We need a rack server for small hosting firms and archive customers who keep a lot of data near their machines: a 2U, 19-inch storage server with eight 3.5-inch SAS or SATA drives. Drives get swapped from the cold aisle and fans from above, both while it runs, without tools and with no more than 30 N of hand force. Allow 40 N to seat or free a drive's plug. Each drive needs its lamps visible at the front, along with power and reset buttons and USB. We expect to build 3,000 a year.

It mounts to EIA-310: holes 465.1 mm apart, 450 mm between the posts. Cabinets give us 750 mm behind the front posts and 40 mm before the door. Our slide rails are 6 mm thick and take five M4 screws a side, 100 mm apart, 46 mm above the underside, the first 201 mm behind the front. People pull the server out by its front, so allow 200 N on one side. Keep it under 20 kg with drives, not counting the rear lid. The lid is a separate job, but give it somewhere to hook on and latch.

Inside goes a standard 304.8 x 254 mm ATX board with two processor sockets, one filled at first (85 W), at least five expansion cards, and room for two 2.5-inch system drives. Mains comes in on a C14 inlet, and I want 500 W available in all, later additions included. As shipped it makes about 250 W of heat. In a 35 °C room the air mustn't warm by more than 20 K with one fan dead. It has to pass the usual radio-emission tests. We have a general sheet-metal shop with presses, machining and finishing, and regular suppliers for mouldings, castings, extrusions, springs, cables and electronics.

---

**What fits in 2U**

A drive is 101.6 x 147 x 26.1 mm. On edge it is taller than the rack space, so the drives lie flat. Three rows of 27.1 mm trays would take 81.3 of the 86 mm between floor and cover and leave no place for buttons and USB. Four across by two high works. The bays sit at 108.75 mm pitch, the rows at 28.8 mm, and the cage roof's underside is 59.6 mm up. The control panel goes above it.

The supply could stand in line with the board, but its 240 mm would take this layout from 642 to 882 mm, past the 750 mm allowed, and behind the board it would also block the ports and cards. Beside the board it fits: 304.8 + 100 = 404.8 mm of the 434 mm inside. From front to rear I get drives, backplane, 58 mm for cables, fans, then board and supply, 642 mm in all.

Ports, cards and supply fill the rear, so fans there would have to be small. A wall across the middle takes 80 mm fans, the largest common size under 86 mm. They pull air through the drives and push it over the board. The wall has four places at 92.5 mm pitch. I fit three fans and leave the fourth place unpierced, since an open one would let air run back.

**A thin floor under eight drives**

The tub is floor, walls and rims in one blank of 1.0 mm galvanised steel. At 1.5 mm the tub and front cover alone would gain about 1.9 kg. But a plain 1 mm floor would sag: the lower four drives weigh 25 N, and a 170 mm strip spanning 434 mm drops about 9 mm as a simple beam. So three dividers are riveted to the floor and their top tabs folded over the cage roof. The floor hangs on the roof, which is riveted to the walls and stiffened by its upturned front panel.

Lower trays run on floor ribs, upper ones on ledges lanced from walls and dividers. The rivet tool reaches the dividers' feet through 8 mm holes in the roof.

**Getting a plug out with one hand**

A plain pull handle would put the plug's whole 40 N on the hand, over the limit. So each tray has a lever with a forked end astride a small bridge pressed out of the bay's wall. The lever is 72 mm long and the fork 11.4 mm, about 6:1, so 40 N becomes some 7 N plus friction. The plug engages 3.7 mm. Opening the lever to 45 degrees draws the tray 4.7 mm, which clears it. Closing it presses the other prong on the bridge's rear edge and drives the plug home.

A rocking button hooks the lever's tip. The hook lies in line with the button's pin, so a pull on the lever doesn't open it. The spring gives 4.5 N at rest and about 7 N at full press.

The pan is 0.8 mm steel and the bezel PC-ABS. The lever is PA6-GF30, because its short fork carries the multiplied force. Behind each bezel a 0.2 mm spring-steel shield presses 17 fingers on the metal round the bay and the fingers of the next row, which earths the tray and closes the gap. A clear twin light pipe brings the backplane's lamps forward.

**Fans that lift out live**

Each fan sits on rubber mounts in a PC-ABS carrier. The carrier's rails slide down behind bars on PA6-GF30 guides, its plug enters a socket on one guide, and a barb on a springy arm clicks into a window in the next. Guard slots 3.9 mm wide keep fingers off the blades from the front. A fan lifted live would be open at its rear while the blades run down, so a PC-ABS guard clips into the fan's rear mounting holes. Its 5.5 mm hexagons stand in line with those of the fan wall, so it takes hardly any air. The carrier is 1 mm deeper to hold it.

A second processor brings the heat to about 350 W. Fans of 80 CFM would let that warm the air by 21 K with one dead and 25 K while it is out, over the limit of 20 K. So the fans are rated 120 CFM and 500 Pa. The main board runs them at two thirds of full speed with one processor and at full speed with two.

**Board, supply and cards**

The board stands on nine clinched standoffs over an insulating film. Five more standoffs ahead of it suit a deeper board. Full-height cards can't stand in 2U, so the seven rear openings are PCIe low-profile at 20.32 mm pitch, with six sockets behind them. The processor has a skived copper sink under a 70 mm fan, held by four springs of about 38 N each. The shoulder screws bottom on the backplate's nuts, so the springs set the load, not the fitter. Two brackets over the supply bay take the 2.5-inch drives.

**How the pieces are made**

- Large sheets are made in the thousands, so they go to the turret punch and brake: one bend radius, tapped collars in place of nuts. Brackets, retainer and cooler mount are laser-cut.
- Pans (24,000 a year), slot covers (21,000), dividers, ears and tray shields earn progressive dies.
- Bezels, levers, buttons, carriers, fan guards and guides are moulded with 0.5 degree draft, and the light pipes are moulded in clear PC.
- Handles are bent aluminium bar, the small sinks sawn from extrusions, and the film die-cut.

I buy the 600 W supply, fans, drives, connectors, processor, sockets, pins and screws. The three circuit boards are made to our layout.

**Order of assembly**

1. Clinch the standoffs into the tub and screw on the ears with their handles.
2. Fold the dividers over the roof, rivet the cage in and fit the control board.
3. Rivet in the fan wall with its guides, the bay wall, the rear panel and the supply plate.
4. Lower in the backplane, plug in its cables, then close the front cover.
5. Fit film, port shield, loaded board and cooler.
6. Fit slot covers, supply, leads and brackets, then push in fans and trays.

**Check against the brief**

- Rack: met. It is 482.6 x 88.1 mm over the ears with holes 465.1 mm apart. Behind the ears the widest point is 442.4 mm, over their threaded collars. With rails it is 436 + 12 = 448 mm, inside 450.
- Depth and front: met, 640 of 750 mm behind the posts' front faces and 28 of 40 mm before them, with the 2 mm ear counted in.
- Rail threads: met, five M4 a side at the given places.
- Mass: met by estimate, 16.5 kg of the 20 kg allowed. The lid will add about 1.6 kg.
- Drive swap: about 7 N plus friction by calculation. To be tested with the shield's fingers rubbing. The tray needs no tools, but changing the drive in it means four screws, so spares should be kept ready in trays. This stays open: the buyer must say whether that will do, or the pan needs sprung pins in place of screws.
- Fan swap: no tools. I expect about 6 N on the latch because the thin wall under the arm gives. With a rigid root it would pass 30 N, so this is to be tested, and the 2.4 mm arm thinned if it proves too stiff. The force to seat and free the fan's plug isn't known yet and must come from its supplier.
- Air: with one processor I estimate 14.3 l/s with one fan stopped. 250 / (1.15 x 1005 x 0.0143) = 15 K, and about 18 K while a fan is out at 11.9 l/s. That counts in 1% for the rear guards, whose holes may sit 0.5 mm off the wall's. With two processors the fans turn 1.5 times as fast and move 1.5 times the air. The two left running then add 2 x 30 - 3 x 9 = 33 W to the 350: 383 / (1.15 x 1005 x 0.0215) = 15 K with one stopped, and about 19 K while it is out at 17.9 l/s. To be tested. If later cards bring the heat to 500 W, one stopped fan gives 500 / (1.15 x 1005 x 0.0215) = 20.1 K, and about 24 K while it is out, both over the limit, so that load needs stronger fans or less leakage.
- Pull of 200 N on one handle: shown for the ear only. Its fold sees 200 x 11.5 / (58 x 2² / 6) = 59 MPa. DX51D has no guaranteed yield point, but even the softer DX52D starts at 140 MPa. The 1 mm tub wall round the ear's four M3 screws takes the same moment and must be worked out before release.
- Board, cards and system drives: missed as yet. The places are there, with six card sockets, but the memory and card lanes are still to be routed and checked for length and impedance, and the model has only the bare board. Only one system drive has its data and power leads; the ninth data socket is the last, so a second drive needs a card. The bays take SAS and SATA plugs, but the board's data sockets are SATA, so SAS drives need a controller card too.
- Power: met, 600 W for the 500 W asked, through a C14 inlet.
- Front buttons, USB and drive lamps: met. Two lamps a drive stand on the backplane, 1.2 mm behind the ends of its light pipe.
- Lid: hook slots in the rims and catch seats in the fan wall are provided.
- Emissions: to be tested.

Trade-offs I accept:

- The bays have no flaps, so a drawn tray lets air bypass the other drives. About 1,400 mm² of cable ways and gaps leaks back past the fan wall.
- There is one fixed supply, so changing it means switching off.
- The ears hold the server to the posts but aren't meant to carry it without rails or a shelf.
- The handles cover the inner rack holes, so the outer four are used.
- The ears' screws can only be reached with the front cover and control board off and the outer trays out.
- With two processors the fans run about 9 dB louder than with one.

design.py (build123d, millimetres) builds the pieces and their assembly, and ends with product, the parts list, where each made piece names the folder of its shop programs. Its other words: bodies: what moves as one, the first standing still; joins: how the copies of a body hold; joints: a tree, each at 0 in the pose drawn; stops: copies that meet at the end of a range; followers: pushed along until they touch; springs: their two ends; cables: drawn only; order: each copy with the way it comes from, and how far; show: about six seconds of the product at work; limbs: a latch, tab or flap that bends as part of its piece; yearly: how many are made in a year; spec: the ratings, loads, sizes and flows of such a product; tools: tool points with their payload. Part 1 of 3:

FILE: design.py
"""The front is +y."""
from math import cos, hypot, radians, sin, tan

from build123d import *


ADD, CUT = Mode.ADD, Mode.SUBTRACT
ON, UNDER = (Align.CENTER, Align.CENTER, Align.MIN), (Align.CENTER, Align.CENTER, Align.MAX)
UP, DOWN, LEFT, RIGHT, AHEAD, BACK = (0, 0, 1), (0, 0, -1), (-1, 0, 0), (1, 0, 0), (0, 1, 0), (0, -1, 0)
SIDES = (-1, 1)


def facing(way, points, x_dir=None):
    """Places for fasteners and forms; z points to the head, or the way the form rises."""
    return [Plane(point, x_dir=x_dir, z_dir=way).location for point in points]


def on_walls(x, spots, way=1):
    return [place for s in SIDES for place in facing((s * way, 0, 0), [(s * x, y, z) for y, z in spots])]


def corners(a, b):
    return [(i * a / 2, j * b / 2) for i in SIDES for j in SIDES]


def about(middle, length):
    return middle - length / 2, middle + length / 2


# Sheet metal
T, BEND_R = 1.0, 1.0
CLEAR, SINK, COLLAR = 3.3, 4.7, 1.1  # hole and countersink for M3 and rivets, height of a tapped collar
VENT, VENT_PITCH = 4.2, 5.5  # hexagons, across flats
LEDGE, TAB, SLOT_TAB_RISE = (13, 8), (8, 6), 75  # lances, width and length; degrees of those that lead a card bracket's tip in
CATCH, BOARD_STOP = (13, 2.5, 2.3), (12, 3, 2)  # bridges for a tray's lever and the backplane's edge: length, width, height
DRAFT, TIGHT, CLINCH = 0.5, 0.04, 4.2  # degrees, interference of press fits, shank of a standoff

# Tub and front cover
WIDTH, DEPTH, HEIGHT, RIM = 436, 642, 87, 6.5
SIDE, INNER, FRONT, REAR = WIDTH / 2, WIDTH / 2 - T, DEPTH / 2, -DEPTH / 2
DECK, FAN_TOP = 82.5, HEIGHT - 0.5  # tops of the bay wall and the fan wall
RIM_NOTCH = 8  # under the cover's edge, where the backplane lifts out
RAIL_THREADS = on_walls(SIDE, [(120 - 100 * i, 46) for i in range(5)])  # M4, for the slide rails, which are sold apart
HOOK_Y, HOOK_L = [-82 - 103.5 * i for i in range(3)], 14.5
FLOOR_BEAD, FLOOR_BEAD_AT = (384, 15, 1, 3), facing(UP, [(0, 99, T)])  # length, width, height, corner
COVER_Y, SKIRT_Z, LABEL = 139, 75, (426, 163, 0.15)

# Ears: EIA-310, 2U
PANEL_W, PANEL_H, RACK_HOLES_X, EAR_T, EAR_LEG = 482.6, 88.1, 465.1, 2.0, (46, 58)
RACK_HOLES_Z = (-38.1, -6.35, 6.35, 38.1)
EAR_HOLES, EAR_COLLAR = [(y, z) for y in (-24, -40) for z in (-22, 22)], 1.2
EAR_THREADS = facing(LEFT, [(0, y, z) for y, z in EAR_HOLES])
HANDLE_X, HANDLE_SPAN, HANDLE_OUT, HANDLE_BAR, HANDLE_R = 12.5, 50, 26, (10, 7), 15
HANDLE_SINK, HANDLE_CHAMFER, HANDLE_THREAD, HANDLE_PILOT = (7.5, 4.6), 5, 7.2, 8.5
HANDLE_SCREWS = facing(BACK, [(HANDLE_X, -EAR_T, s * HANDLE_SPAN / 2) for s in SIDES])
EARS = [Pos(-SIDE, FRONT, PANEL_H / 2) * Rot(0, 180, 0), Pos(SIDE, FRONT, PANEL_H / 2)]

# Drive cage, four bays by two
BAY_PITCH, ROW_PITCH, FLOOR_RIB, SILL = (WIDTH - T) / 4, 28.8, (134, 4, 2, 1.5), (81, 4, 1, 1.5)
BAY_W = BAY_PITCH - T
COLUMNS = [(i - 1.5) * BAY_PITCH for i in range(4)]
ROWS = [T + FLOOR_RIB[2] + i * ROW_PITCH for i in range(2)]
DIVIDER_X = [i * BAY_PITCH for i in (-1, 0, 1)]
ROOF_Z, ROOF_TAB_Y, ROOF_TAB, ROOF_FOLD = ROWS[1] + ROW_PITCH - T, (170, 235, 300), 10, 4
LEDGE_Y, LEDGE_Z, LEDGE_STAGGER = [311 - 32 * i for i in range(5)], ROWS[1] - T / 2, 16
WALL_LEDGE_Y = [LEDGE_Y[0], *[y - 10 for y in LEDGE_Y[1:]]]  # clear of the ears' screws
FOOT_X, FOOT_Y, ANVIL_HOLE = 6.5, LEDGE_Y[::2], 8  # the riveting anvil comes down through the roof and between the ledges
TRAY_Y, BACKPLANE_Y, BACKPLANE_REST = FRONT - 20, 145.5, (4, 9)
TRAYS = [Pos(x, TRAY_Y, z) for z in ROWS for x in COLUMNS]

# Tray, from the middle of its bay, the bezel's back and the pan's underside
DRIVE_W, DRIVE_L, DRIVE_H = 101.6, 147, 26.1  # SFF-8301
PAN_T, PAN_L, TRAY_H, DRIVE_X, DRIVE_END = 0.8, 151.5, 27.1, -1.8, -151
PAN_W, MID = DRIVE_W + 0.4 + 2 * PAN_T, TRAY_H / 2
PAN_X = about(DRIVE_X, PAN_W)
DRIVE_SCREWS = [Pos(DRIVE_X, DRIVE_END + 28.5, PAN_T + 6.35) * p for p in on_walls(PAN_W / 2, [(0, 0), (101.6, 0)])]
NOSE, RUNNER, RUNNER_NOSE = (2.6, 1.5), (53.5, 26.4), (8, 1.4)  # ramps, long and high; edge and top of the right runner, and its taper
SAS_X, SAS_Z = DRIVE_X - 20.68, PAN_T + 3.5  # SFF-8482 plug
SMALL_DRIVE = (61.72, 76.6)  # SFF-8201 holes
DRIVE_SINK, SMALL_DRIVE_SINK = (5.2, 4.1), (4.4, CLEAR)
SMALL_DRIVE_HOLES = facing(DOWN, [(SAS_X + 4.8 + x, DRIVE_END + 52.3 + y, 0) for x, y in corners(*SMALL_DRIVE)])
BEZEL_W, BEZEL_D, BEZEL_WALL, BEZEL_CHAMFER, SHIELD_T = 107, 22, 2.0, 0.8, 0.2
FINGER_X, FINGER_W, FINGER_Y = [10.8 * (i - 3.5) for i in range(8)], 5, 5  # the shield's fingers; y is their crest
GRILLE_X, GRILLE_PITCH, GRILLE_RIB, GRILLE_BAYS = -18.8, 10.8, 1.6, 5
BOSSES, BOSS_W, BOSS_L, BOSS_HOLE = [(DRIVE_X + x, MID + z) for x, z in corners(93.2, 17)], 6.4, 7, 1.75
BEZEL_SCREWS = facing(BACK, [(x, -SHIELD_T - PAN_T, z) for x, z in BOSSES])
PIPE, PIPE_Z, PEG_Y, PEG_SINK = (3, 2), (20.1, 23.7), (-7, -72, -136), (2.8, 1.8)
PIPE_END, PIPE_TIP = BACKPLANE_Y - TRAY_Y + 2, PIPE[0] - RUNNER_NOSE[1]
PIPE_PEGS = facing(LEFT, [(PAN_X[1] - PAN_T, y, sum(PIPE_Z) / 2) for y in PEG_Y])
PIN_D, PIN_L, KNUCKLE_H = 3, 26, 22.3
LEVER_AT, LEVER_L, LEVER_H, LEVER_BAR, LEVER_OPEN = (42, 13), 72, 10, (4.5, 9), 45
FORK_R, FORK_T, FORK_ANGLE = 11.4, 4.5, 35  # the toe behind the catch draws the tray in, the heel before it pushes it out
CATCH_Y, CATCH_Z = LEVER_AT[1] + 0.25 + CATCH[1] / 2, MID - 1.4
TRAY_OUT = FORK_R * sin(radians(LEVER_OPEN - FORK_ANGLE)) + CATCH_Y + CATCH[1] / 2 - LEVER_AT[1]  # where the open lever leaves the tray
BUTTON_AT, BUTTON_PAD, BUTTON_SWING, SPIGOT_X = (-29, 6.5), (12.8, 15.5), 12, -11.5
TORSION_WIRE, TORSION_R, TORSION_PITCH, TORSION_TURNS, TORSION_Z, TORSION_LEGS = 0.6, 2.1, 0.7, 5.3, 6.4, (55, 163)
# Coil springs: wire, outside diameter, fitted length
BUTTON_SPRING = (0.6, 5.5, BUTTON_AT[1] + BUTTON_PAD[0] - BEZEL_WALL)
COOLER_SPRING, PIN_SPRING = (1.0, 7, 10), (0.4, 4.4, 8)

# Backplane, in x and height, and control board
BACKPLANE_W, BACKPLANE_Z, BACKPLANE_T, BACKPLANE_TOP = 433, (1.5, 73), 2.0, 67
BACKPLANE = Plane.XZ.offset(-BACKPLANE_Y).location
BACKPLANE_HOLES = [(x, BACKPLANE_TOP) for x in (-150, -105, 0, 105, 207)]  # on tabs of the roof, between which the drive sockets lift out
BACKPLANE_VENTS = [(-24, 42), (34.5, 22)]  # middle and width in each bay
DRIVE_SOCKETS = [(x + SAS_X, z + SAS_Z) for z in ROWS for x in COLUMNS]
DRIVE_LAMPS = [(x + PAN_X[1] + PIPE_TIP / 2, z + h) for z in ROWS for x in COLUMNS for h in PIPE_Z]  # behind the light pipes' ends
DATA_SOCKETS = [(x, z + 18) for z in ROWS for x in (-48.5, -38.5, 58.5, 68.5)]
POWER_SOCKETS, BACKPLANE_HEADERS = [(-176, 66), (-124, 66)], [(x, 66) for x in (-78, -65, 13, 27, 116, 157)]
POWER_PINS, POWER_DRILL = [(5.08 * (i - 1.5), 0) for i in range(4)], 1.8  # 4-pin Mate-N-Lok header
POWER_HOLES = [(x + u, z + v) for x, z in POWER_SOCKETS for u, v in POWER_PINS]
CONTROL, CONTROL_SIZE = Pos(155, FRONT - 19, ROOF_Z + 6), (90, 32)
CONTROL_HOLES, USB_X, SWITCH_X, LAMP_X, LAMP_Z = [(-38, -9), (0, -9), (38, -9)], (-34, -15), (24, 37), (-2, 4, 10, 16), 2
CONTROL_HEADERS = [(-20, -9), (13, -9), (26, -9)]  # USB, lamps, switches
USB_Y, USB_DRILL, USB_LEGS = CONTROL_SIZE[1] / 2 + 2, 2.3, [(s * 6.57, -8.3) for s in SIDES]  # face and shell legs of a USB type A socket
USB_HOLES = [(x + u, USB_Y + v) for x in USB_X for u, v in USB_LEGS]

# Fan wall and fan modules: 80 mm frame, holes 71.5 apart
FAN_Y, FAN_FLANGE, FAN_PITCH, FAN, FAN_HOLES = 43, 13, 92.5, (80, 38), 71.5
CARRIER, CARRIER_Y, CARRIER_WALL, GUARD_T, MOUNT_GAP = 84, (0.3, 42.4), 1.25, 1.6, 0.8
GUARD_SLOT, GUARD_PITCH, GRILLE_HEX, GRILLE_HEX_PITCH = 3.9, 5.3, 5.5, 6.6  # too narrow for a fingertip to reach the blades
FAN_Z = T + CARRIER / 2
GUIDE_X = [i * FAN_PITCH for i in range(-2, 3)]
FAN_X = [x + FAN_PITCH / 2 for x in GUIDE_X[:-1]]
CARRIERS = [Pos(x, FAN_Y, FAN_Z) for x in FAN_X[1:]]
GUIDE_PLATE, GUIDE_D, GUIDE_Z, GUIDE_SCREW_Z, RAIL = (-1.45, 0.15), 28, (18, 80), (23, 68), 3
GUIDE_BAR, GUIDE_LEAD, RAIL_Z = (7.9, 3), (2.2, 7), -25  # width and depth of the bar, and its lead-in; lower end of the rails
ARM_X, ARM_Y, ARM_Z, ARM_SWING, BARB, BARB_Z, BARB_Y = (42.15, 44.55), (7, 34), (13, 40), 7.5, 2.4, 33, 13.5
ARM_FOOT = -4  # the wall is thickened from here up to the arm's root
GUIDE_WINDOW = (ARM_Y[0] - 0.5, BARB_Y + 1), (FAN_Z + BARB_Z - 6, FAN_Z + BARB_Z + 0.6)
RECESS_AT, RECESS_D, NOTCH = (-36.5, 26), 20, ((38.8, 43), (5.5, 35.5))  # the latch arm swings into the notch
FAN_PLUG_Y, FAN_PLUG_Z, FAN_PEGS = 20, 6, (5, 9)
FAN_LEAD_X, FAN_LEAD_Z, LEAD_HOLE = GUIDE_X[1:4], 11, (6.6, 12)  # a 4-pin fan plug passes
CABLE_WAY_X, CABLE_WAY_Z = (-201, 196), (30, 62)  # from here to the tub's walls

# Supply bay and rear panel
BAY_X, BAY_FLANGE, BAY_WINDOW, PANEL_Y, PANEL_X = -96, 10.5, ((-22, 22), (32, 68)), -306, -107
SUPPLY, SUPPLY_X, GROMMET = (100, 240, 70), -158, (20, 45)
BAY_SCREW_X, BRACKET_Y, BRACKET_SCREW_Y = BAY_X - 5.5, (-20, -251.5), (-29.3, 29.3)
BRACKET_X, BRACKET_SPAN, BRACKET_DROP, BRACKET_TAB_Y, BRACKET_TAB = (-107.5, 6.5), (-45, 49), 8.5, (-28, 32), 10
BRACKET_HOOK = (2.2, 4)  # each tab's toe lies behind the tub's wall
BOARD_Z, BOARD_T = 12, 1.6
TOP = BOARD_Z + BOARD_T
PORT_WINDOW, PORT_X, PORT_Z, PORT_SHIELD_T = (158.75, 44.45), -16, TOP + 18.4, 0.2  # ATX
SHELF = TOP + 3.5 + 63.6  # top of the rear panel: a PCIe low-profile card's tab lies 63.6 above the floor of its socket
SLOT_PITCH, SLOT_COVER, SLOT_T = 20.32, (18.42, 79.2), 0.8  # PCIe low-profile bracket
COVER_X = [74 + i * SLOT_PITCH for i in range(7)]
FLANGE_Y, SLOT_PEG_Y, SLOT_PEG = PANEL_Y - 7.5, -11.5, (2.4, 0.45)
RETAINER_X = [COVER_X[0] - 9.5] + [x + 8.2 for x in COVER_X]
REAR_BEAD, REAR_BEAD_AT = (144, 2.6, 0.8, 1.2), facing(UP, [(-25, FLANGE_Y - 1, SHELF)])

# Main board: ATX holes, 304.8 x 254
BOARD_X, BOARD_Y = (-95.3, 209.5), (-304.5, -50.5)
ATX = [(16.51, 10.16), (140.97, 10.16), (298.45, 33.02), (16.51, 165.1), (95.25, 187.96), (298.45, 190.5), (16.51, 237.49), (140.97, 237.49),
       (298.45, 237.49)]
BOARD_HOLES = [(BOARD_X[1] - x, BOARD_Y[0] + y) for x, y in ATX]
SPARE_HOLES = [(BOARD_X[1] - x, BOARD_Y[0] + 320.04) for x in (11.43, 95.25, 140.97, 236.22, 298.45)]
FILM_X, FILM_Y, FILM_T, BUMPERS = (-94, 206), (-303.4, -18), 0.25, [(68, -44.5), (193, -44.5)]
BOARD_RESTS, REST_H = [(-78, -212), (66, -202)], BOARD_Z - 1.5  # under the main plug and the memory
CPUS, COOLER_HOLES, FRAME_HOLES, CPU_H = [(-9.5, -117), (7, -215.5)], corners(80, 80), corners(36, 61), 8
DIMMS = [(-77.3 + 9.3 * i, -134) for i in range(3)] + [(56.5 + 9.3 * i, -202) for i in range(3)]
DIMM_L, DIMM_H, DIMM_T, DIMM_SEAT, DIMM_KEY = 133.35, 31.25, 1.27, 2.4, -12  # JEDEC DDR3 DIMM
DIMM_TURNS = [180] * 3 + [0] * 3
CARD_L, PCIE_KEY, PCI_KEY = {"x16": 89, "x8": 56, "PCI": 85}, 14.5, 18.4
CARD_ASIDE, PCIE_REACH, PCI_REACH = 7.16, 59.05, 58.11  # PCIe CEM and PCI: from a bracket's middle to its card's, and from its face to the key
CARDS, PCI = [(x - CARD_ASIDE, PANEL_Y + PCIE_REACH - PCIE_KEY) for x in COVER_X[1:6]], (COVER_X[6] - CARD_ASIDE, PANEL_Y + PCI_REACH - PCI_KEY)
PORTS = {"keyboard": -84.5, "USB": -67.5, "serial": -43, "video": -7.5, "net 1": 20, "net 2": 38.5}
PORT_Y = PANEL_Y + PORT_SHIELD_T
# Legs of the mini-DIN, USB type A, D-sub and RJ45 ports: their drill, and their places across and behind the face
D_LOCKS, JACK_LEGS = (3.2, [(s * 12.5, 5.34) for s in SIDES]), (1.2, [(s * 7, 7) for s in SIDES])
PORT_LEGS = {"keyboard": (2.3, [(s * 6.75, 5.5) for s in SIDES]), "USB": (USB_DRILL, [(x, y + 13.13) for x, y in corners(13.14, 5.68)]),
             "serial": D_LOCKS, "video": D_LOCKS, "net 1": JACK_LEGS, "net 2": JACK_LEGS}
PORT_HOLES = {(PORTS[port] + x, PORT_Y + y): d for port, (d, legs) in PORT_LEGS.items() for x, y in legs}
BOARD_DATA = [(x, y) for y in (-105, -123, -154, -172) for x in (195.5, 204)] + [(204, -87)]
MAIN_POWER, CPU_POWER = (-89.2, -212), [(-89.2, -250), (-89.2, -82)]  # their latches face away from the bay wall
FAN_HEADERS, COOLER_HEADER = [(1, -58), (46.5, -58), (160, -56)], (-47, -59)
PANEL_HEADERS = [(205, -204), (138, -56), (126, -56)]  # USB, lamps, switches
# Heat sinks: width, length, base, height, fin, number of fins
CPU_SINK, CHIP_SINK, VRM_SINK = (70.5, 70, 7, 27, 0.5, 36), (38, 38, 2.5, 10, 1.1, 11), (10, 76, 2, 12, 1.2, 3)
CHIPSET, CHIP_H, PAD_T, CHIP_CUTS, CROSS_CUT, CLIP, CLIP_WIRE = (148, -125), 2.2, 0.5, (-7, 0, 7), 2, (23.5, 20), 1.0
CLIP_BEND, CLIP_KINK, CLIP_RISE, ANCHOR_Y = 2, 5, 5, 16  # the arms rise from a kink, in degrees
VRMS, VRM_H, VRM_CUTS, PUSH_PIN_Y, PIN_ROOM = [(46.5, -109), (-49, -219)], 1.5, (-16, -5.5, 5.5, 16), (-34, 34), 8
CHIP_PAD, VRM_PAD, VRM_CUT_DEPTH, PUSH_PIN_HOLE = (25, 25), (9, 50), 5, 3.2
STAGE, PHASE_Y = 6, [8.2 * (i - 2.5) for i in range(6)]
COOLER_FAN, COOLER_FAN_PITCH, SHROUD_H, MOUNT_T = (70, 15), 61.5, 31, 1.5
MOUNT_ARMS = (121, 12)  # from tip to tip, and their width; they stop short of the memory slots
COOLER_FAN_HOLES = corners(COOLER_FAN_PITCH, COOLER_FAN_PITCH)
SHROUD_SCREWS = on_walls(CPU_SINK[0] / 2 + T, [(y, CPU_SINK[2] / 2) for y in (-15, 15)])
MOUNT_SCREWS = facing(DOWN, [(x, y, -MOUNT_T) for x, y in corners(56, 52)])
SINK_THREADS = [(SHROUD_SCREWS, T, 5.5), (MOUNT_SCREWS, MOUNT_T, 4.3)]  # screws, sheet under their heads, depth
COOLER, SCREW_CLIP_Z = Pos(*CPUS[0], TOP + CPU_H), -MOUNT_T - 3.1  # E-clips keep the sprung screws in the mount

# Fasteners and forms of the fixed sheets, which are all drawn from the tub's origin
DIVIDER_RIVETS = facing(DOWN, [(x + FOOT_X, y, 0) for x in DIVIDER_X for y in FOOT_Y])
ROOF_RIVETS = on_walls(SIDE, [(y, ROOF_Z + 8) for y in (160, 210, 260)])
FAN_WALL_RIVETS = facing(DOWN, [(x, FAN_Y - 8, 0) for x in FAN_X]) + on_walls(SIDE, [(FAN_Y - 8, z) for z in (13, 67)])
BAY_RIVETS = facing(DOWN, [(BAY_SCREW_X, y, 0) for y in (0, -140, -280)])
BAY_END_RIVETS = facing(BACK, [(BAY_SCREW_X - 0.5, PANEL_Y - T, z) for z in (20, 64)])
PANEL_RIVETS = facing(DOWN, [(x, FLANGE_Y, 0) for x in (-80, 55, 190)]) + facing(RIGHT, [(SIDE, FLANGE_Y, z) for z in (20, 64)])
PLATE_RIVETS = facing(DOWN, [(SUPPLY_X + x, FLANGE_Y, 0) for x in (-30, 30)]) + facing(LEFT, [(-SIDE, FLANGE_Y, z) for z in (20, 52)])
TUB_RIVETS = DIVIDER_RIVETS + ROOF_RIVETS + FAN_WALL_RIVETS + BAY_RIVETS + PANEL_RIVETS + PLATE_RIVETS
EAR_SCREWS = on_walls(INNER, [(FRONT + y, PANEL_H / 2 + z) for y, z in EAR_HOLES], -1)
COVER_SCREWS = on_walls(SIDE + T, [(y, 79.5) for y in (155, 230, 300)])
TIE_SCREW = facing(UP, [(BAY_SCREW_X, FAN_Y - 7.5, FAN_TOP)])
PLATE_SCREWS = facing(UP, [(x, FLANGE_Y, SHELF) for x in (-185, -128)])
FOOT_SCREWS = facing(DOWN, [(SUPPLY_X + x, PANEL_Y + 225, 0) for x in (-35, 35)])
SUPPLY_HOLES = [(x, SUPPLY[2] / 2 + z) for x, z in corners(88, 54)]
SUPPLY_SCREWS = facing(BACK, [(SUPPLY_X + x, PANEL_Y - T, T + z) for x, z in SUPPLY_HOLES])
BRACKET_SCREWS = facing(UP, [(BAY_SCREW_X, y + dy, DECK + T) for y in BRACKET_Y for dy in BRACKET_SCREW_Y])
BAY_THREADS = TIE_SCREW + BRACKET_SCREWS + facing(UP, [(BAY_SCREW_X, y, DECK + T) for y in (-105, -180)])
SLOT_THREADS = facing(UP, [(x, FLANGE_Y, SHELF + SLOT_T + T) for x in RETAINER_X])
BACKPLANE_SCREWS = facing(BACK, [(x, BACKPLANE_Y - BACKPLANE_T, z) for x, z in BACKPLANE_HOLES])
GUIDE_SCREWS = facing(BACK, [(x, FAN_Y - T, z) for x in GUIDE_X for z in GUIDE_SCREW_Z])
TRAY_RIBS = facing(UP, [(x + s * 30, 231, T) for x in COLUMNS for s in SIDES], AHEAD)
SILLS = facing(UP, [(x, TRAY_Y + FINGER_Y, T) for x in COLUMNS])  # the lower trays' fingers press on them
FOOT_SINKS = facing(UP, [(FOOT_X, y, 2 * T) for y in FOOT_Y])
BACKPLANE_STOPS = facing(UP, [(x + SAS_X, BACKPLANE_Y - BACKPLANE_T - 0.4 - BOARD_STOP[1] / 2, T) for x in COLUMNS])

SLOT_TABS = facing(UP, [(x, PANEL_Y + 1.6, T) for x in COVER_X])


def ledges(x, side, along):
    return facing((side, 0, 0), [(x, y, LEDGE_Z) for y in along], (0, -side, 0))


def tray_stops(x):
    return facing(RIGHT, [(x, TRAY_Y - PAN_L - T / 2, z + 18) for z in ROWS], DOWN)


def catches(x):
    return facing(LEFT, [(x, TRAY_Y + CATCH_Y, z + CATCH_Z) for z in ROWS], UP)


WALL_LEDGES = ledges(-INNER, 1, WALL_LEDGE_Y) + ledges(INNER, -1, WALL_LEDGE_Y)
DIVIDER_LEDGES = ledges(T / 2, 1, [y - LEDGE_STAGGER for y in LEDGE_Y]) + ledges(-T / 2, -1, LEDGE_Y)


# Features that many pieces share

def block(x, y, z, mode=ADD):
    with Locations((min(x), min(y), min(z))):
        Box(abs(x[1] - x[0]), abs(y[1] - y[0]), abs(z[1] - z[0]), align=Align.MIN, mode=mode)

def across(axis, at):
    """The sketch plane square to an axis: (y, z) across x, (x, z) across y, (x, y) across z."""
    return {"x": Plane.YZ.offset(at), "y": Plane.XZ.offset(-at), "z": Plane.XY.offset(at)}[axis]


def pull(section, axis, length, taper=0, mode=ADD):
    """Extrudes a sketch along an axis; a taper narrows it on the way."""
    way = Vector(*[(axis == a) * length for a in "xyz"])
    solids = [Solid.extrude(face, way) for face in section.sketch.faces()]
    if taper:
        neutral = Plane(section.sketch.faces()[0].center(), z_dir=way)
        solids = [s.draft([f for f in s.faces() if abs(f.normal_at().dot(way)) < 1e-6], neutral, taper) for s in solids]
    add(solids, mode=mode)


def prism(axis, span, outline, taper=0, mode=ADD):
    with BuildSketch(across(axis, span[0])) as section:
        Polygon(*outline, align=None)
    pull(section, axis, span[1] - span[0], taper, mode)


def rectangle(u, v):
    return [(u[0], v[0]), (u[1], v[0]), (u[1], v[1]), (u[0], v[1])]


def rounds(axis, span, points, d, taper=0, mode=ADD):
    with BuildSketch(across(axis, span[0])) as section:
        with Locations(*points):
            Circle(d / 2)
    pull(section, axis, span[1] - span[0], taper, mode)


def pads(axis, span, points, size, r=0, taper=0, mode=ADD):
    with BuildSketch(across(axis, span[0])) as section:
        with Locations(*points):
            RectangleRounded(*size, r) if r else Rectangle(*size)
    pull(section, axis, span[1] - span[0], taper, mode)


def hexagons(axis, span, points, flats=VENT, turn=90):
    with BuildSketch(across(axis, span[0] - T)) as section:
        with Locations(*points):
            RegularPolygon(flats / 2, 6, major_radius=False, rotation=turn)
    pull(section, axis, span[1] - span[0] + 2 * T, mode=CUT)


def field(u, v, columns, rows, pitch=VENT_PITCH):
    return [(u + (i + j % 2 / 2) * pitch, v + j * pitch * cos(radians(30))) for j in range(rows) for i in range(columns)]


# Openings of the fan wall and of the fans' rear guards, which stand in line
FAN_GRILLE = [(u, v) for u, v in field(-6 * GRILLE_HEX_PITCH, -6 * GRILLE_HEX_PITCH * cos(radians(30)), 13, 13, GRILLE_HEX_PITCH) if hypot(u, v) < 37]


def folded(axis, span, middle, t=T, r=BEND_R):
    """A bent strip of sheet, from the middle line of its section."""
    line = [Vector(p) for p in middle]
    lefts = [Vector(a.Y - b.Y, b.X - a.X).normalized() for a, b in zip(line, line[1:])]
    pairs = list(zip(lefts[:1] + lefts, lefts + lefts[-1:]))
    left, right = ([p + (a + b) * (s * t / 2 / (1 + a.dot(b))) for p, (a, b) in zip(line, pairs)] for s in (1, -1))
    with BuildSketch(across(axis, span[0])) as section:
        Polygon(*left, *reversed(right), align=None)
        for i, (a, b) in list(enumerate(pairs))[1:-1]:
            for corner, radius in zip((left[i], right[i]), (r, r + t) if a.cross(b).Z > 0 else (r + t, r)):
                fillet(section.vertices().sort_by_distance(corner)[0], radius)
    pull(section, axis, span[1] - span[0])


def holes(places, d=CLEAR, depth=3):
    with Locations(*places):
        Hole(d / 2, depth)


def countersinks(places, sink=SINK, d=CLEAR, t=T):
    with Locations(*places):
        CounterSinkHole(d / 2, sink / 2, t + 0.1, 90)


def collars(places, under=T, t=T, height=COLLAR, d=3):
    """Extruded threads in the sheet that lies so far under the screws' heads."""
    with Locations(*[p * Pos(0, 0, -under) for p in places]):
        Cylinder((d + t) / 2, t + height, align=UNDER)
        Hole(d / 2, t + height)


def lances(places, size, rise=90):
    width, length = size
    with Locations(*places):
        block(about(0, width), (0, length), (-T, 0), CUT)
        with Locations(Pos(0, 0, -T / 2) * Rot(rise - 90, 0, 0)):
            block(about(0, width), about(0, T), (0, length))


def raised(places, form):
    """A form pushed up from the sheet: its underside is the same shape."""
    for drop, mode in ((0, ADD), (-T, CUT)):
        with Locations(*[p * Pos(0, 0, drop) for p in places]):
            add(form.part, mode=mode)


def beads(places, size):
    length, width, height, corner = size
    with BuildPart() as bead:
        pads("z", (0, height), [(0, 0)], (length + 2 * height, width + 2 * height), corner + height, 45)
    raised(places, bead)


def bridges(places, size):
    half, width, height = size[0] / 2, *size[1:]
    with BuildPart() as bridge:
        prism("y", about(0, width), [(-half, 0), (half, 0), (half - height, height), (height - half, height)])
    raised(places, bridge)


def turned(outline, mode=ADD):
    with BuildSketch(Plane.XZ) as section:
        Polygon(*outline, align=None)
    revolve(section.sketch, Axis.Z, mode=mode)


def wire(points, d, r):
    with BuildLine() as path:
        FilletPolyline(*points, radius=r)
    with BuildSketch(Plane(points[0], z_dir=Vector(points[1]) - Vector(points[0]))) as section:
        Circle(d / 2)
    sweep(section.sketch, path.line)


# Chassis

def make_tub():
    wall, rim = SIDE - T / 2, HEIGHT - T / 2
    with BuildPart() as tub:
        folded("y", (REAR, FRONT), [(RIM - SIDE, rim), (-wall, rim), (-wall, T / 2), (wall, T / 2), (wall, rim), (SIDE - RIM, rim)])
        pads("z", (HEIGHT - 4, HEIGHT), [(s * SIDE, y) for s in SIDES for y in HOOK_Y], (6, HOOK_L), mode=CUT)
        for s in SIDES:
            block((s * (SIDE - RIM), s * SIDE), (COVER_Y, COVER_Y + RIM_NOTCH), (HEIGHT - 4, HEIGHT), CUT)
        beads(FLOOR_BEAD_AT, FLOOR_BEAD)
        beads(SILLS, SILL)
        beads(TRAY_RIBS, FLOOR_RIB)
        lances(WALL_LEDGES, LEDGE)
        lances(tray_stops(-INNER), TAB)
        lances(SLOT_TABS, TAB, SLOT_TAB_RISE)
        bridges(BACKPLANE_STOPS, BOARD_STOP)
        bridges(catches(INNER), CATCH)
        tabs = [(y + dy - BRACKET_HOOK[1] / 2, DECK - BRACKET_DROP) for y in BRACKET_Y for dy in BRACKET_TAB_Y]
        pads("x", (-SIDE, -INNER), tabs, (BRACKET_TAB + BRACKET_HOOK[1] + 0.6, T + 0.4), mode=CUT)
        rounds("z", (0, T), BOARD_HOLES + SPARE_HOLES, CLINCH - TIGHT, mode=CUT)
        countersinks(TUB_RIVETS + EAR_SCREWS + FOOT_SCREWS)
        collars(COVER_SCREWS)
        collars(RAIL_THREADS, 0, d=4)
        hexagons("x", (INNER, SIDE), field(-282, 10, 15, 7))
    return tub.part


def make_front_cover():
    top, wall, lip = HEIGHT + T / 2, SIDE + T / 2, 2 * (SIDE - RIM) - 1
    with BuildPart() as cover:
        folded("y", (COVER_Y, FRONT - 3), [(-wall, SKIRT_Z), (-wall, top), (wall, top), (wall, SKIRT_Z)])
        block(about(0, lip - 4), (COVER_Y, COVER_Y + 3), about(top, T), CUT)
        folded("x", about(0, lip - 8), [(COVER_Y + 10, top), (COVER_Y + T / 2, top), (COVER_Y + T / 2, HEIGHT - 5.5)])  # stiffens the rear edge
        folded("x", about(0, lip), [(FRONT - 10, top), (FRONT - T / 2, top), (FRONT - T / 2, HEIGHT - 7)])
        countersinks(COVER_SCREWS)
    return cover.part


def make_label():
    with BuildPart() as label:
        pads("z", (0, LABEL[2]), [(0, 0)], LABEL[:2], 4)
    return label.part


def make_ear():
    reach = (PANEL_W - WIDTH) / 2
    with BuildPart() as ear:
        folded("z", about(0, EAR_LEG[1]), [(reach, -EAR_T / 2), (EAR_T / 2, -EAR_T / 2), (EAR_T / 2, -EAR_LEG[0])], EAR_T, EAR_T)
        pads("y", (-EAR_T, 0), [((reach + 4.5) / 2, 0)], (reach - 4.5, PANEL_H), 2.5)
        with BuildSketch(across("y", 0)):
            with Locations(*[((RACK_HOLES_X - WIDTH) / 2, z) for z in RACK_HOLES_Z]):
                SlotOverall(10, 6.8)
        extrude(amount=EAR_T, mode=CUT)
        countersinks(HANDLE_SCREWS, *HANDLE_SINK, EAR_T)
        collars(EAR_THREADS, 0, EAR_T, EAR_COLLAR)
    return ear.part


def make_handle():
    half, bow = HANDLE_SPAN / 2, HANDLE_OUT - HANDLE_BAR[1] / 2
    with BuildPart() as handle:
        with BuildLine() as path:
            FilletPolyline((0, 0, -half), (0, bow, -half), (0, bow, half), (0, 0, half), radius=HANDLE_R)
        with BuildSketch(Plane.XZ):
            with Locations((0, -half)):
                RectangleRounded(*HANDLE_BAR, 1.5)
        sweep(path=path.line)
        with Locations(*facing(BACK, [(0, 0, -half), (0, 0, half)])):
            CounterSinkHole(2, HANDLE_CHAMFER / 2, HANDLE_THREAD, 90)
            Hole(3.3 / 2, HANDLE_PILOT)
    return handle.part


def make_cage_roof():
    deck, face, back, wall = ROOF_Z + T / 2, FRONT - 1.5 * T, BACKPLANE_Y + T / 2, INNER - T / 2
    (x, _, z), edge = CONTROL.position + (0, 0, BOARD_T), BACKPLANE_Y + 7
    with BuildPart() as roof:
        folded("x", about(0, 2 * INNER - 6), [(edge, deck), (face, deck), (face, HEIGHT - 3.5)])
        for u, _ in BACKPLANE_HOLES:
            top = HEIGHT - 0.2 if abs(u) < BAY_PITCH else BACKPLANE_Z[1]  # the tabs that stand on dividers carry the cover
            folded("x", about(u, 11), [(back, top), (back, deck), (edge + 3, deck)])
        folded("y", (edge, FRONT - EAR_LEG[0] - 3), [(-wall, ROOF_Z + 14), (-wall, deck), (wall, deck), (wall, ROOF_Z + 14)])  # short of the ears' screws
        rounds("z", about(deck, T), [(u + FOOT_X, v) for u in DIVIDER_X for v in FOOT_Y], ANVIL_HOLE, mode=CUT)
        pads("z", about(deck, T), [(u, v) for u in DIVIDER_X for v in ROOF_TAB_Y], (T + 0.2, ROOF_TAB + 0.4), mode=CUT)
        rounds("z", about(deck, T), [CONTROL.position + (u, v, -CONTROL.position.Z) for u, v in CONTROL_HOLES], CLINCH - TIGHT, mode=CUT)
        holes(ROOF_RIVETS)
        collars(BACKPLANE_SCREWS, BACKPLANE_T)
        hexagons("y", about(face, T), field(-205, ROOF_Z + 8, 55, 3))
        pads("y", about(face, T), [(x + u, z + 3.5) for u in USB_X], (15.2, 7.8), mode=CUT)
        rounds("y", about(face, T), [(x + u, z + 4) for u in SWITCH_X], 6.6, mode=CUT)
        rounds("y", about(face, T), [(x + u, z + LAMP_Z) for u in LAMP_X], 3.6, mode=CUT)
    return roof.part


def make_divider(blank=False):
    """Its tabs are folded over the roof, so that the floor hangs on it."""
    top = ROOF_Z + 1.5 * T
    with BuildPart() as divider:
        folded("y", (BACKPLANE_Y + 4, FRONT - 4), [(0, ROOF_Z), (0, 1.5 * T), (FOOT_X + 5, 1.5 * T)])
        block(about(0, T), (BACKPLANE_Y + 1.2, FRONT), (BACKPLANE_REST[0], ROOF_Z))
        block(about(0, T), (BACKPLANE_Y, FRONT), BACKPLANE_REST)
        for y in ROOF_TAB_Y:
            if blank:
                block(about(0, T), about(y, ROOF_TAB), (ROOF_Z, top + ROOF_FOLD - 0.3))
            else:
                folded("y", about(y, ROOF_TAB), [(0, ROOF_Z), (0, top), (-ROOF_FOLD, top)], r=0.2)
        lances(DIVIDER_LEDGES, LEDGE)
        lances(tray_stops(T / 2), TAB)
        bridges(catches(-T / 2), CATCH)
        countersinks(FOOT_SINKS)
    return divider.part


def make_fan_wall():
    web, edge, top, wall, half = FAN_Y - T / 2, FAN_Y - FAN_FLANGE, FAN_TOP - T / 2, INNER - T / 2, SIDE - RIM - 0.5
    with BuildPart() as fan_wall:
        folded("x", (-half, half), [(edge, 1.5 * T), (web, 1.5 * T), (web, top), (edge, top)])
        for span in ((5, CABLE_WAY_Z[0]), (CABLE_WAY_Z[1], 72)):
            folded("z", span, [(-wall, edge), (-wall, web), (wall, web), (wall, edge)])
        for s, x in zip(SIDES, CABLE_WAY_X):
            block((x, s * INNER), about(web, T), CABLE_WAY_Z, CUT)
            block(about(s * 186.5, 12), (FAN_Y - 4.5, FAN_Y), (FAN_TOP - 4, FAN_TOP), CUT)  # seats of the rear cover's catches
        hexagons("y", about(web, T), [(x + u, FAN_Z + v) for x in FAN_X[1:] for u, v in FAN_GRILLE], GRILLE_HEX)  # the empty place stays shut
        pads("y", about(web, T), [(x, FAN_LEAD_Z) for x in FAN_LEAD_X], LEAD_HOLE, mode=CUT)
        holes(FAN_WALL_RIVETS)
        holes(GUIDE_SCREWS, 2.4)
        countersinks(TIE_SCREW)
    return fan_wall.part


def make_bay_wall():
    web, edge, top = BAY_X - T / 2, BAY_X - BAY_FLANGE, DECK - T / 2
    with BuildPart() as wall:
        folded("y", (PANEL_Y + 3, FAN_Y - FAN_FLANGE - 2), [(web, 6), (web, top), (edge, top)])
        block(about(web, T), (0, FAN_Y - 3), (6, DECK - 4))
        folded("y", (FAN_Y - FAN_FLANGE, FAN_Y - 3), [(web, 6), (web, FAN_TOP - 1.5 * T), (edge, FAN_TOP - 1.5 * T)])
        folded("y", (PANEL_Y + 3, FAN_Y - FAN_FLANGE - 2), [(web, 10), (web, 1.5 * T), (edge, 1.5 * T)])
        folded("z", (6, DECK - 5), [(web, PANEL_Y + 10), (web, PANEL_Y + T / 2), (edge, PANEL_Y + T / 2)])
        block(about(web, T), *BAY_WINDOW, CUT)  # way for the supply's leads
        holes(BAY_RIVETS + BAY_END_RIVETS)
        collars(BAY_THREADS)
    return wall.part


def make_rear_panel():
    web, top, wall = PANEL_Y - T / 2, SHELF - T / 2, INNER - T / 2
    with BuildPart() as panel:
        folded("x", (PANEL_X, INNER - 3), [(REAR, 1.5 * T), (web, 1.5 * T), (web, top), (REAR, top)])
        folded("z", (4, SHELF - 3), [(INNER - 10, web), (wall, web), (wall, REAR)])
        block((1 - INNER, PANEL_X), (REAR, PANEL_Y - 3), about(top, T))
        beads(REAR_BEAD_AT, REAR_BEAD)
        pads("y", about(web, T), [(PORT_X, PORT_Z)], PORT_WINDOW, mode=CUT)
        pads("y", about(web, T), [(x, SHELF - 39.5) for x in COVER_X], (12, 64), mode=CUT)
        hexagons("y", about(web, T), field(-91, 59.5, 28, 4))
        rounds("z", about(top, T), [(x, PANEL_Y + SLOT_PEG_Y) for x in COVER_X], SLOT_PEG[0] + 0.2, mode=CUT)
        holes(PANEL_RIVETS)
        countersinks(BAY_END_RIVETS + PLATE_SCREWS)
        collars(SLOT_THREADS, SLOT_T + T)
    return panel.part


def make_supply_plate():
    web, top, wall = PANEL_Y - T / 2, SHELF - 1.5 * T, T / 2 - INNER
    with BuildPart() as plate:
        folded("x", (3 - INNER, PANEL_X - 0.5), [(REAR, 1.5 * T), (web, 1.5 * T), (web, top), (REAR, top)])
        folded("z", (4, SHELF - 4), [(10 - INNER, web), (wall, web), (wall, REAR)])
        pads("y", about(web, T), [(SUPPLY_X, T + SUPPLY[2] / 2)], (78, 56), mode=CUT)
        hexagons("y", about(web, T), field(-208, 68.4, 17, 2))
        holes(PLATE_RIVETS)
        holes(SUPPLY_SCREWS, 3.8)
        collars(PLATE_SCREWS)
    return plate.part


def make_drive_bracket():
    left, (out, toe), outside = BRACKET_X[0] + T / 2, BRACKET_HOOK, -SIDE - BAY_SCREW_X - 0.3
    with BuildPart() as bracket:
        folded("y", BRACKET_SPAN, [(BRACKET_X[1], T / 2), (left, T / 2), (left, 2.5 - BRACKET_DROP)])
        fillet(bracket.edges().filter_by(Axis.Z).group_by(Axis.X)[-1], 2)
        for y in BRACKET_TAB_Y:
            folded("y", about(y, BRACKET_TAB), [(left, -3), (left, -BRACKET_DROP), (outside, -BRACKET_DROP)])
            block((outside - out, outside), (y - BRACKET_TAB / 2, y + BRACKET_TAB / 2 + toe), about(-BRACKET_DROP, T))
        rounds("z", (0, T), [(x - 56, y) for x, y in corners(*SMALL_DRIVE)] + [(0, y) for y in BRACKET_SCREW_Y], 3.6, mode=CUT)
    return bracket.part


def make_slot_cover():
    (width, length), t = SLOT_COVER, SLOT_T
    with BuildPart() as cover:
        folded("x", (-6, 6), [(t / 2, -10), (t / 2, t / 2), (SLOT_PEG_Y - 2.5, t / 2)], t, t)
        block(about(0, width), (SLOT_PEG_Y - 2.5, -3), (0, t))
        pads("z", (0, t), [(s * width / 2, FLANGE_Y - PANEL_Y) for s in SIDES], (5.6, 3.6), mode=CUT)  # the retainer's screws clamp here
        side = [(width / 2, -2), (width / 2, 11.5 - length), (5.1, 7.4 - length), (5.1, -length)]
        prism("y", (0, t), side + [(-x, z) for x, z in reversed(side)])
        for size in ((5.6, 1.4), (1.4, 6)):
            pads("z", (0, t), [(0, -5.8)], size, mode=CUT)
        rounds("z", (0, -SLOT_PEG[1]), [(0, SLOT_PEG_Y)], SLOT_PEG[0])  # half-sheared peg
        rounds("z", (t, t - SLOT_PEG[1]), [(0, SLOT_PEG_Y)], SLOT_PEG[0], mode=CUT)
        hexagons("y", (0, t), [(v, u) for u, v in field(-66.5, -2.6, 10, 2, 6)], 4.4, 0)
    return cover.part


def make_retainer():
    with BuildPart() as retainer:
        block((RETAINER_X[0] - 5.5, INNER - 7), (-6, 6.5), (0, T))
        fillet(retainer.edges().filter_by(Axis.Z).group_by(Axis.X)[0], 3)
        for x in COVER_X:
            prism("z", (0, T), [(x - 3, -2.5), (x + 3, -2.5), (x + 5.5, 6.5), (x - 5.5, 6.5)], mode=CUT)
        rounds("z", (0, T), [(x, 0) for x in RETAINER_X], CLEAR, mode=CUT)
    return retainer.part

def make_port_shield():
    """It snaps into the window from inside, up to its four corner stops; fingers press on the window's rim and the ports' shells."""
    t, floor, (w, h), pitch = PORT_SHIELD_T, TOP - PORT_Z, [side / 2 for side in PORT_WINDOW], 11
    snap = [(-3, t / 2), (-0.3, t / 2), (0.4, -3), (-0.8, -5.2)]  # from the window's edge
    openings = {"keyboard": (12, 25, 15), "USB": (13, 14, 8), "serial": (29.5, 10, 6.3), "video": (29.5, 10, 6.3), "net 1": (13, 11.5, 6.8), "net 2": (13, 11.5, 6.8)}
    with BuildPart() as shield:
        pads("y", (0, t), [(0, 0)], (2 * w - 3.2, 2 * h - 3.2))
        pads("y", (0, t), [(s * (w - 4.6), 0) for s in SIDES], (6, 2 * h + 4))
        for s in SIDES:
            for i in range(-6, 7):
                folded("x", about(i * pitch, FINGER_W), [(y, s * (h + u)) for u, y in snap], t, 6 * t)
            for i in range(-1, 2):
                folded("z", about(i * pitch, FINGER_W), [(s * (w + u), y) for u, y in snap], t, 6 * t)
        for port, (width, height, z) in openings.items():
            pads("y", (0, t), [(PORTS[port] - PORT_X, floor + z)], (width, height), mode=CUT)
        for port, height in (("keyboard", 29), ("USB", 15.5), ("net 1", 13.5), ("net 2", 13.5)):
            x, top = PORTS[port] - PORT_X, floor + height
            block(about(x, 6), (0, t), (top - 3, top + 2.4), CUT)
            folded("x", about(x, 4), [(t / 2, top + 4), (t / 2, top + 1), (4, top - 0.1), (6, top + 0.8)], t, 6 * t)
    return shield.part


def make_film():
    with BuildPart() as film:
        block(FILM_X, FILM_Y, (0, FILM_T))
        rounds("z", (0, FILM_T), [(x, y) for x, y in BOARD_HOLES if x > 0], 8, mode=CUT)
        pads("z", (0, FILM_T), [(x - 2, y) for x, y in BOARD_HOLES if x < 0], (12, 8), mode=CUT)
    return film.part


# Drive tray

def make_tray_pan():
    left, right, front, t = PAN_X[0] + PAN_T / 2, PAN_X[1] - PAN_T / 2, -SHIELD_T - PAN_T / 2, PAN_T
    (run, rise), knee, tip = NOSE, -PAN_L - 0.4, PIPE_END - 0.5
    runner = [(right, RUNNER[1] - t / 2), (RUNNER[0], RUNNER[1] - t / 2)]  # it guides the tray and shelters the light pipe
    with BuildPart() as pan:
        folded("y", (-PAN_L, -3), [(left, TRAY_H), (left, t / 2), (right, t / 2), *runner], t, t)
        folded("y", (tip, -PAN_L), [(right, MID), *runner], t, t)
        prism("z", (RUNNER[1] - t, RUNNER[1]), [(RUNNER[0], tip + RUNNER_NOSE[0]), (RUNNER[0], tip), (RUNNER[0] - RUNNER_NOSE[1], tip)], mode=CUT)
        for span in ((left + 1.8, left + 7.7), (24, right - 1.8)):  # ramps that lift the nose onto ribs and ledges
            folded("x", span, [(knee + 5, t / 2), (knee, t / 2), (knee - run, t / 2 + rise)], t, t)
        folded("z", (3.5, 12.5), [(left, knee + 5), (left, knee), (left + rise, knee - run)], t, t)  # and one that finds the bay's mouth
        prism("x", about(left, t), [(-PAN_L, TRAY_H - 2), (-PAN_L, TRAY_H), (4 - PAN_L, TRAY_H)], mode=CUT)
        for x, tab in ((left, 8), (right, -8)):
            folded("z", about(MID, 22.4), [(x, -10), (x, front), (x + tab, front)], t, t)
        pads("z", (0, t), [(x, y) for x in (-17, -1) for y in (-42, -108)], (10, 52), 4, mode=CUT)
        holes(BEZEL_SCREWS, 2.4)
        countersinks(PIPE_PEGS, *PEG_SINK, t)
        countersinks(DRIVE_SCREWS, *DRIVE_SINK, t)
        countersinks(SMALL_DRIVE_HOLES, *SMALL_DRIVE_SINK, t)
    return pan.part


def swung(points, angle, centre=(0, 0)):
    return [tuple(Vector(p).rotate(Axis.Z, angle) + centre)[:2] for p in points]


def make_tray_bezel():
    half, inside, last = BEZEL_W / 2, about(MID, TRAY_H - 2 * BEZEL_WALL), GRILLE_X + GRILLE_BAYS * GRILLE_PITCH
    vents = [(GRILLE_X + (i + 0.5) * GRILLE_PITCH, MID) for i in range(GRILLE_BAYS)]
    foot, crest = swung([(x, -FORK_T - 0.05) for x in (FORK_R, 6.5)], -LEVER_OPEN, LEVER_AT)
    with BuildPart() as bezel:
        prism("y", (0, BEZEL_D), rectangle((-half, half), (0, TRAY_H)), DRAFT)
        for z, s in ((0, 1), (TRAY_H, -1)):  # room for the bends of the shield's fingers
            prism("x", (-half, half), [(0, z), (BEZEL_CHAMFER, z), (0, z + s * BEZEL_CHAMFER)], mode=CUT)
        pads("y", (BEZEL_D, 0), vents, (GRILLE_PITCH - GRILLE_RIB, inside[1] - inside[0]), taper=DRAFT, mode=CUT)
        for x, floor in (((PAN_X[1] - 0.6, half + 2), 0),  # light pipes, catch and shield's finger
                         ((BEZEL_WALL - half, GRILLE_X - GRILLE_RIB / 2), BEZEL_WALL),  # button
                         ((last + GRILLE_RIB / 2, half), BEZEL_WALL),  # lever's hub
                         ((GRILLE_X - 3, last + 3), LEVER_AT[1] + LEVER_BAR[0] - 0.5)):  # lever's bar, which may pass its hook by 0.5
            prism("y", (BEZEL_D, floor), rectangle(x, inside), DRAFT, CUT)
        pads("y", (0, BOSS_L), BOSSES, (BOSS_W, BOSS_W), taper=DRAFT)
        prism("z", about(MID, 12), [foot, crest, (LEVER_AT[0], crest[1]), (LEVER_AT[0], foot[1])])  # stop for the lever's toe
        rounds("y", (0, BOSS_L), BOSSES, BOSS_HOLE, mode=CUT)
        rounds("y", (BEZEL_WALL, BEZEL_WALL + 2.5), [(BUTTON_AT[0] + SPIGOT_X, MID)], 3.6, 5)
        rounds("z", (0, TRAY_H), [LEVER_AT, BUTTON_AT], PIN_D, mode=CUT)
    return bezel.part


def pin_eye():
    for s in SIDES:
        rounds("z", (s * KNUCKLE_H / 2, 0), [(0, 0)], PIN_D + 0.4, DRAFT, CUT)


def make_tray_lever():
    (back, face), hook, neck = LEVER_BAR, BUTTON_AT[1] + BUTTON_PAD[0] - LEVER_AT[1] - 0.05, FORK_T / 2
    tongue = [(3 - LEVER_L, face), (3 - LEVER_L, hook), (-LEVER_L, hook), (-LEVER_L, hook - 0.9), (1.8 - LEVER_L, 3.5), (4 - LEVER_L, 3.5), (6 - LEVER_L, back)]
    toe, heel = ([(0, 0), (FORK_R, 0), (FORK_R - 1, s * tip), (2, s * FORK_T), (0, s * 3)] for s, tip in ((-1, FORK_T), (1, FORK_T - 1)))
    with BuildPart() as lever:
        for s in SIDES:
            for outline in ([(0, face), *tongue, (0, back)], toe, swung(heel, FORK_ANGLE)):
                prism("z", (0, s * LEVER_H / 2), outline, DRAFT)
            prism("z", (0, s * 8), rectangle((-26, 0), LEVER_BAR), DRAFT)
            prism("z", (0, s * KNUCKLE_H / 2), rectangle((-12, -4), LEVER_BAR), DRAFT)  # the spring's leg bears here
        for end in (-KNUCKLE_H / 2, TORSION_Z - 0.6):
            prism("z", (0, end), [(-neck, 0), (neck, 0), (neck, face - 2), (0.5, face), (-neck, face)], DRAFT)
            rounds("z", (0, end), [(0, 0)], 7.5, DRAFT)
        pin_eye()
    return lever.part


def make_tray_button():
    (back, face), sole = BUTTON_PAD, BEZEL_WALL - BUTTON_AT[1]
    heel = Vector(-6.5, sole).rotate(Axis.Z, -BUTTON_SWING)
    with BuildPart() as button:
        for s in SIDES:
            span = (0, s * KNUCKLE_H / 2)
            prism("z", span, [(-15.5, face), (-15.5, back), (-6, back), (-2.6, 0), (0.4, 0), (-3, back), (0.5, back), (0.5, back + 0.7), (-1.8, face)], DRAFT)
            prism("z", span, [(heel.X, heel.Y), (0, -3.2), (7.5, sole), (7.5, sole + 2.4), (0, -0.6), (heel.X, heel.Y + 2.4)], DRAFT)
            rounds("z", span, [(0, 0)], 6.4, DRAFT)
        rounds("y", (back + 0.2, back - 2.5), [(SPIGOT_X, 0)], 3.6, 5)
        pin_eye()
    return button.part


def make_tray_shield():
    """Its fingers press on the bay's wall, and on the roof, the floor's sill or the fingers of the next row."""
    t, edge, wall = SHIELD_T, PAN_X[1], BAY_W / 2
    mesh = [(GRILLE_X + (i + 0.5) * GRILLE_PITCH / 2, MID + (j - 1.5) * 5.6) for i in range(2 * GRILLE_BAYS) for j in range(4)]
    with BuildPart() as shield:
        block((PAN_X[0] + 0.5, edge - 1), (-t, 0), (1.4, TRAY_H - 1.4))
        folded("z", (2, 6), [(edge - 5, -t / 2), (edge + 0.7, -t / 2), (wall + 0.05, 9), (wall - 1.3, 11.5)], t, 6 * t)
        for z, s, gap in ((0, -1, FLOOR_RIB[2] - SILL[2]), (TRAY_H, 1, ROW_PITCH - T - TRAY_H)):
            for x in FINGER_X:
                folded("x", about(x, FINGER_W), [(-t / 2, z - s * 3), (-t / 2, z + s * 0.15), (FINGER_Y, z + s * gap), (FINGER_Y + 2.5, z + s * 0.3)], t, 6 * t)
        pads("y", (-t, 0), mesh, (4.6, 4.8), mode=CUT)
        holes(BEZEL_SCREWS, 2.4)
    return shield.part


def make_light_pipe(blank=False):
    """Its pegs are staked flush into the pan's countersinks."""
    head, peg = PEG_SINK
    spots = [(y, sum(PIPE_Z) / 2) for y in PEG_Y]
    with BuildPart() as pipe:
        for z in PIPE_Z:
            prism("z", about(z, PIPE[1]), [(0, PIPE_END), (PIPE_TIP, PIPE_END), (PIPE[0], PIPE_END + RUNNER_NOSE[0]), (PIPE[0], BEZEL_D), (0, BEZEL_D)])
        pads("x", (0, 2), [*spots, (BEZEL_D - 6, spots[0][1])], (4, PIPE_Z[1] - PIPE_Z[0]))
        if blank:
            rounds("x", (0, -1.3), spots, peg - 0.1)
        else:
            rounds("x", (0, -PAN_T), spots, peg)
            rounds("x", (-PAN_T, (head - peg) / 2 - PAN_T), spots, head, 45)
    return pipe.part


def torsion_leg(leg):
    """Root and tip of the lever spring's leg: 0 bears on the bezel's back, 1 on the lever."""
    angle, z = radians(TORSION_LEGS[leg]), TORSION_Z + leg * TORSION_TURNS * TORSION_PITCH
    root, way = Vector(TORSION_R * sin(angle), -TORSION_R * cos(angle), z), Vector(cos(angle), sin(angle), 0)
    rim = TORSION_WIRE / 2 * abs(way.X)
    return root, root + way * (((BEZEL_WALL - LEVER_AT[1] + rim, LEVER_BAR[0] + 0.08 - rim)[leg] - root.Y) / way.Y)


def make_lever_spring():
    d, coil = TORSION_WIRE, (TORSION_Z - TORSION_WIRE / 2, TORSION_Z + TORSION_TURNS * TORSION_PITCH + TORSION_WIRE / 2)
    with BuildPart() as spring:
        turned(rectangle(about(TORSION_R, d + 0.02), (coil[0] - 0.01, coil[1] + 0.01)))
        for root, tip in map(torsion_leg, (0, 1)):
            with Locations(Plane(root, z_dir=tip - root)):
                Cylinder(d / 2, (tip - root).length, align=ON)
    return spring.part


def make_coil(d, outer, length):
    with BuildPart() as coil:
        turned(rectangle((outer / 2 - d, outer / 2), (0, length)))
    return coil.part
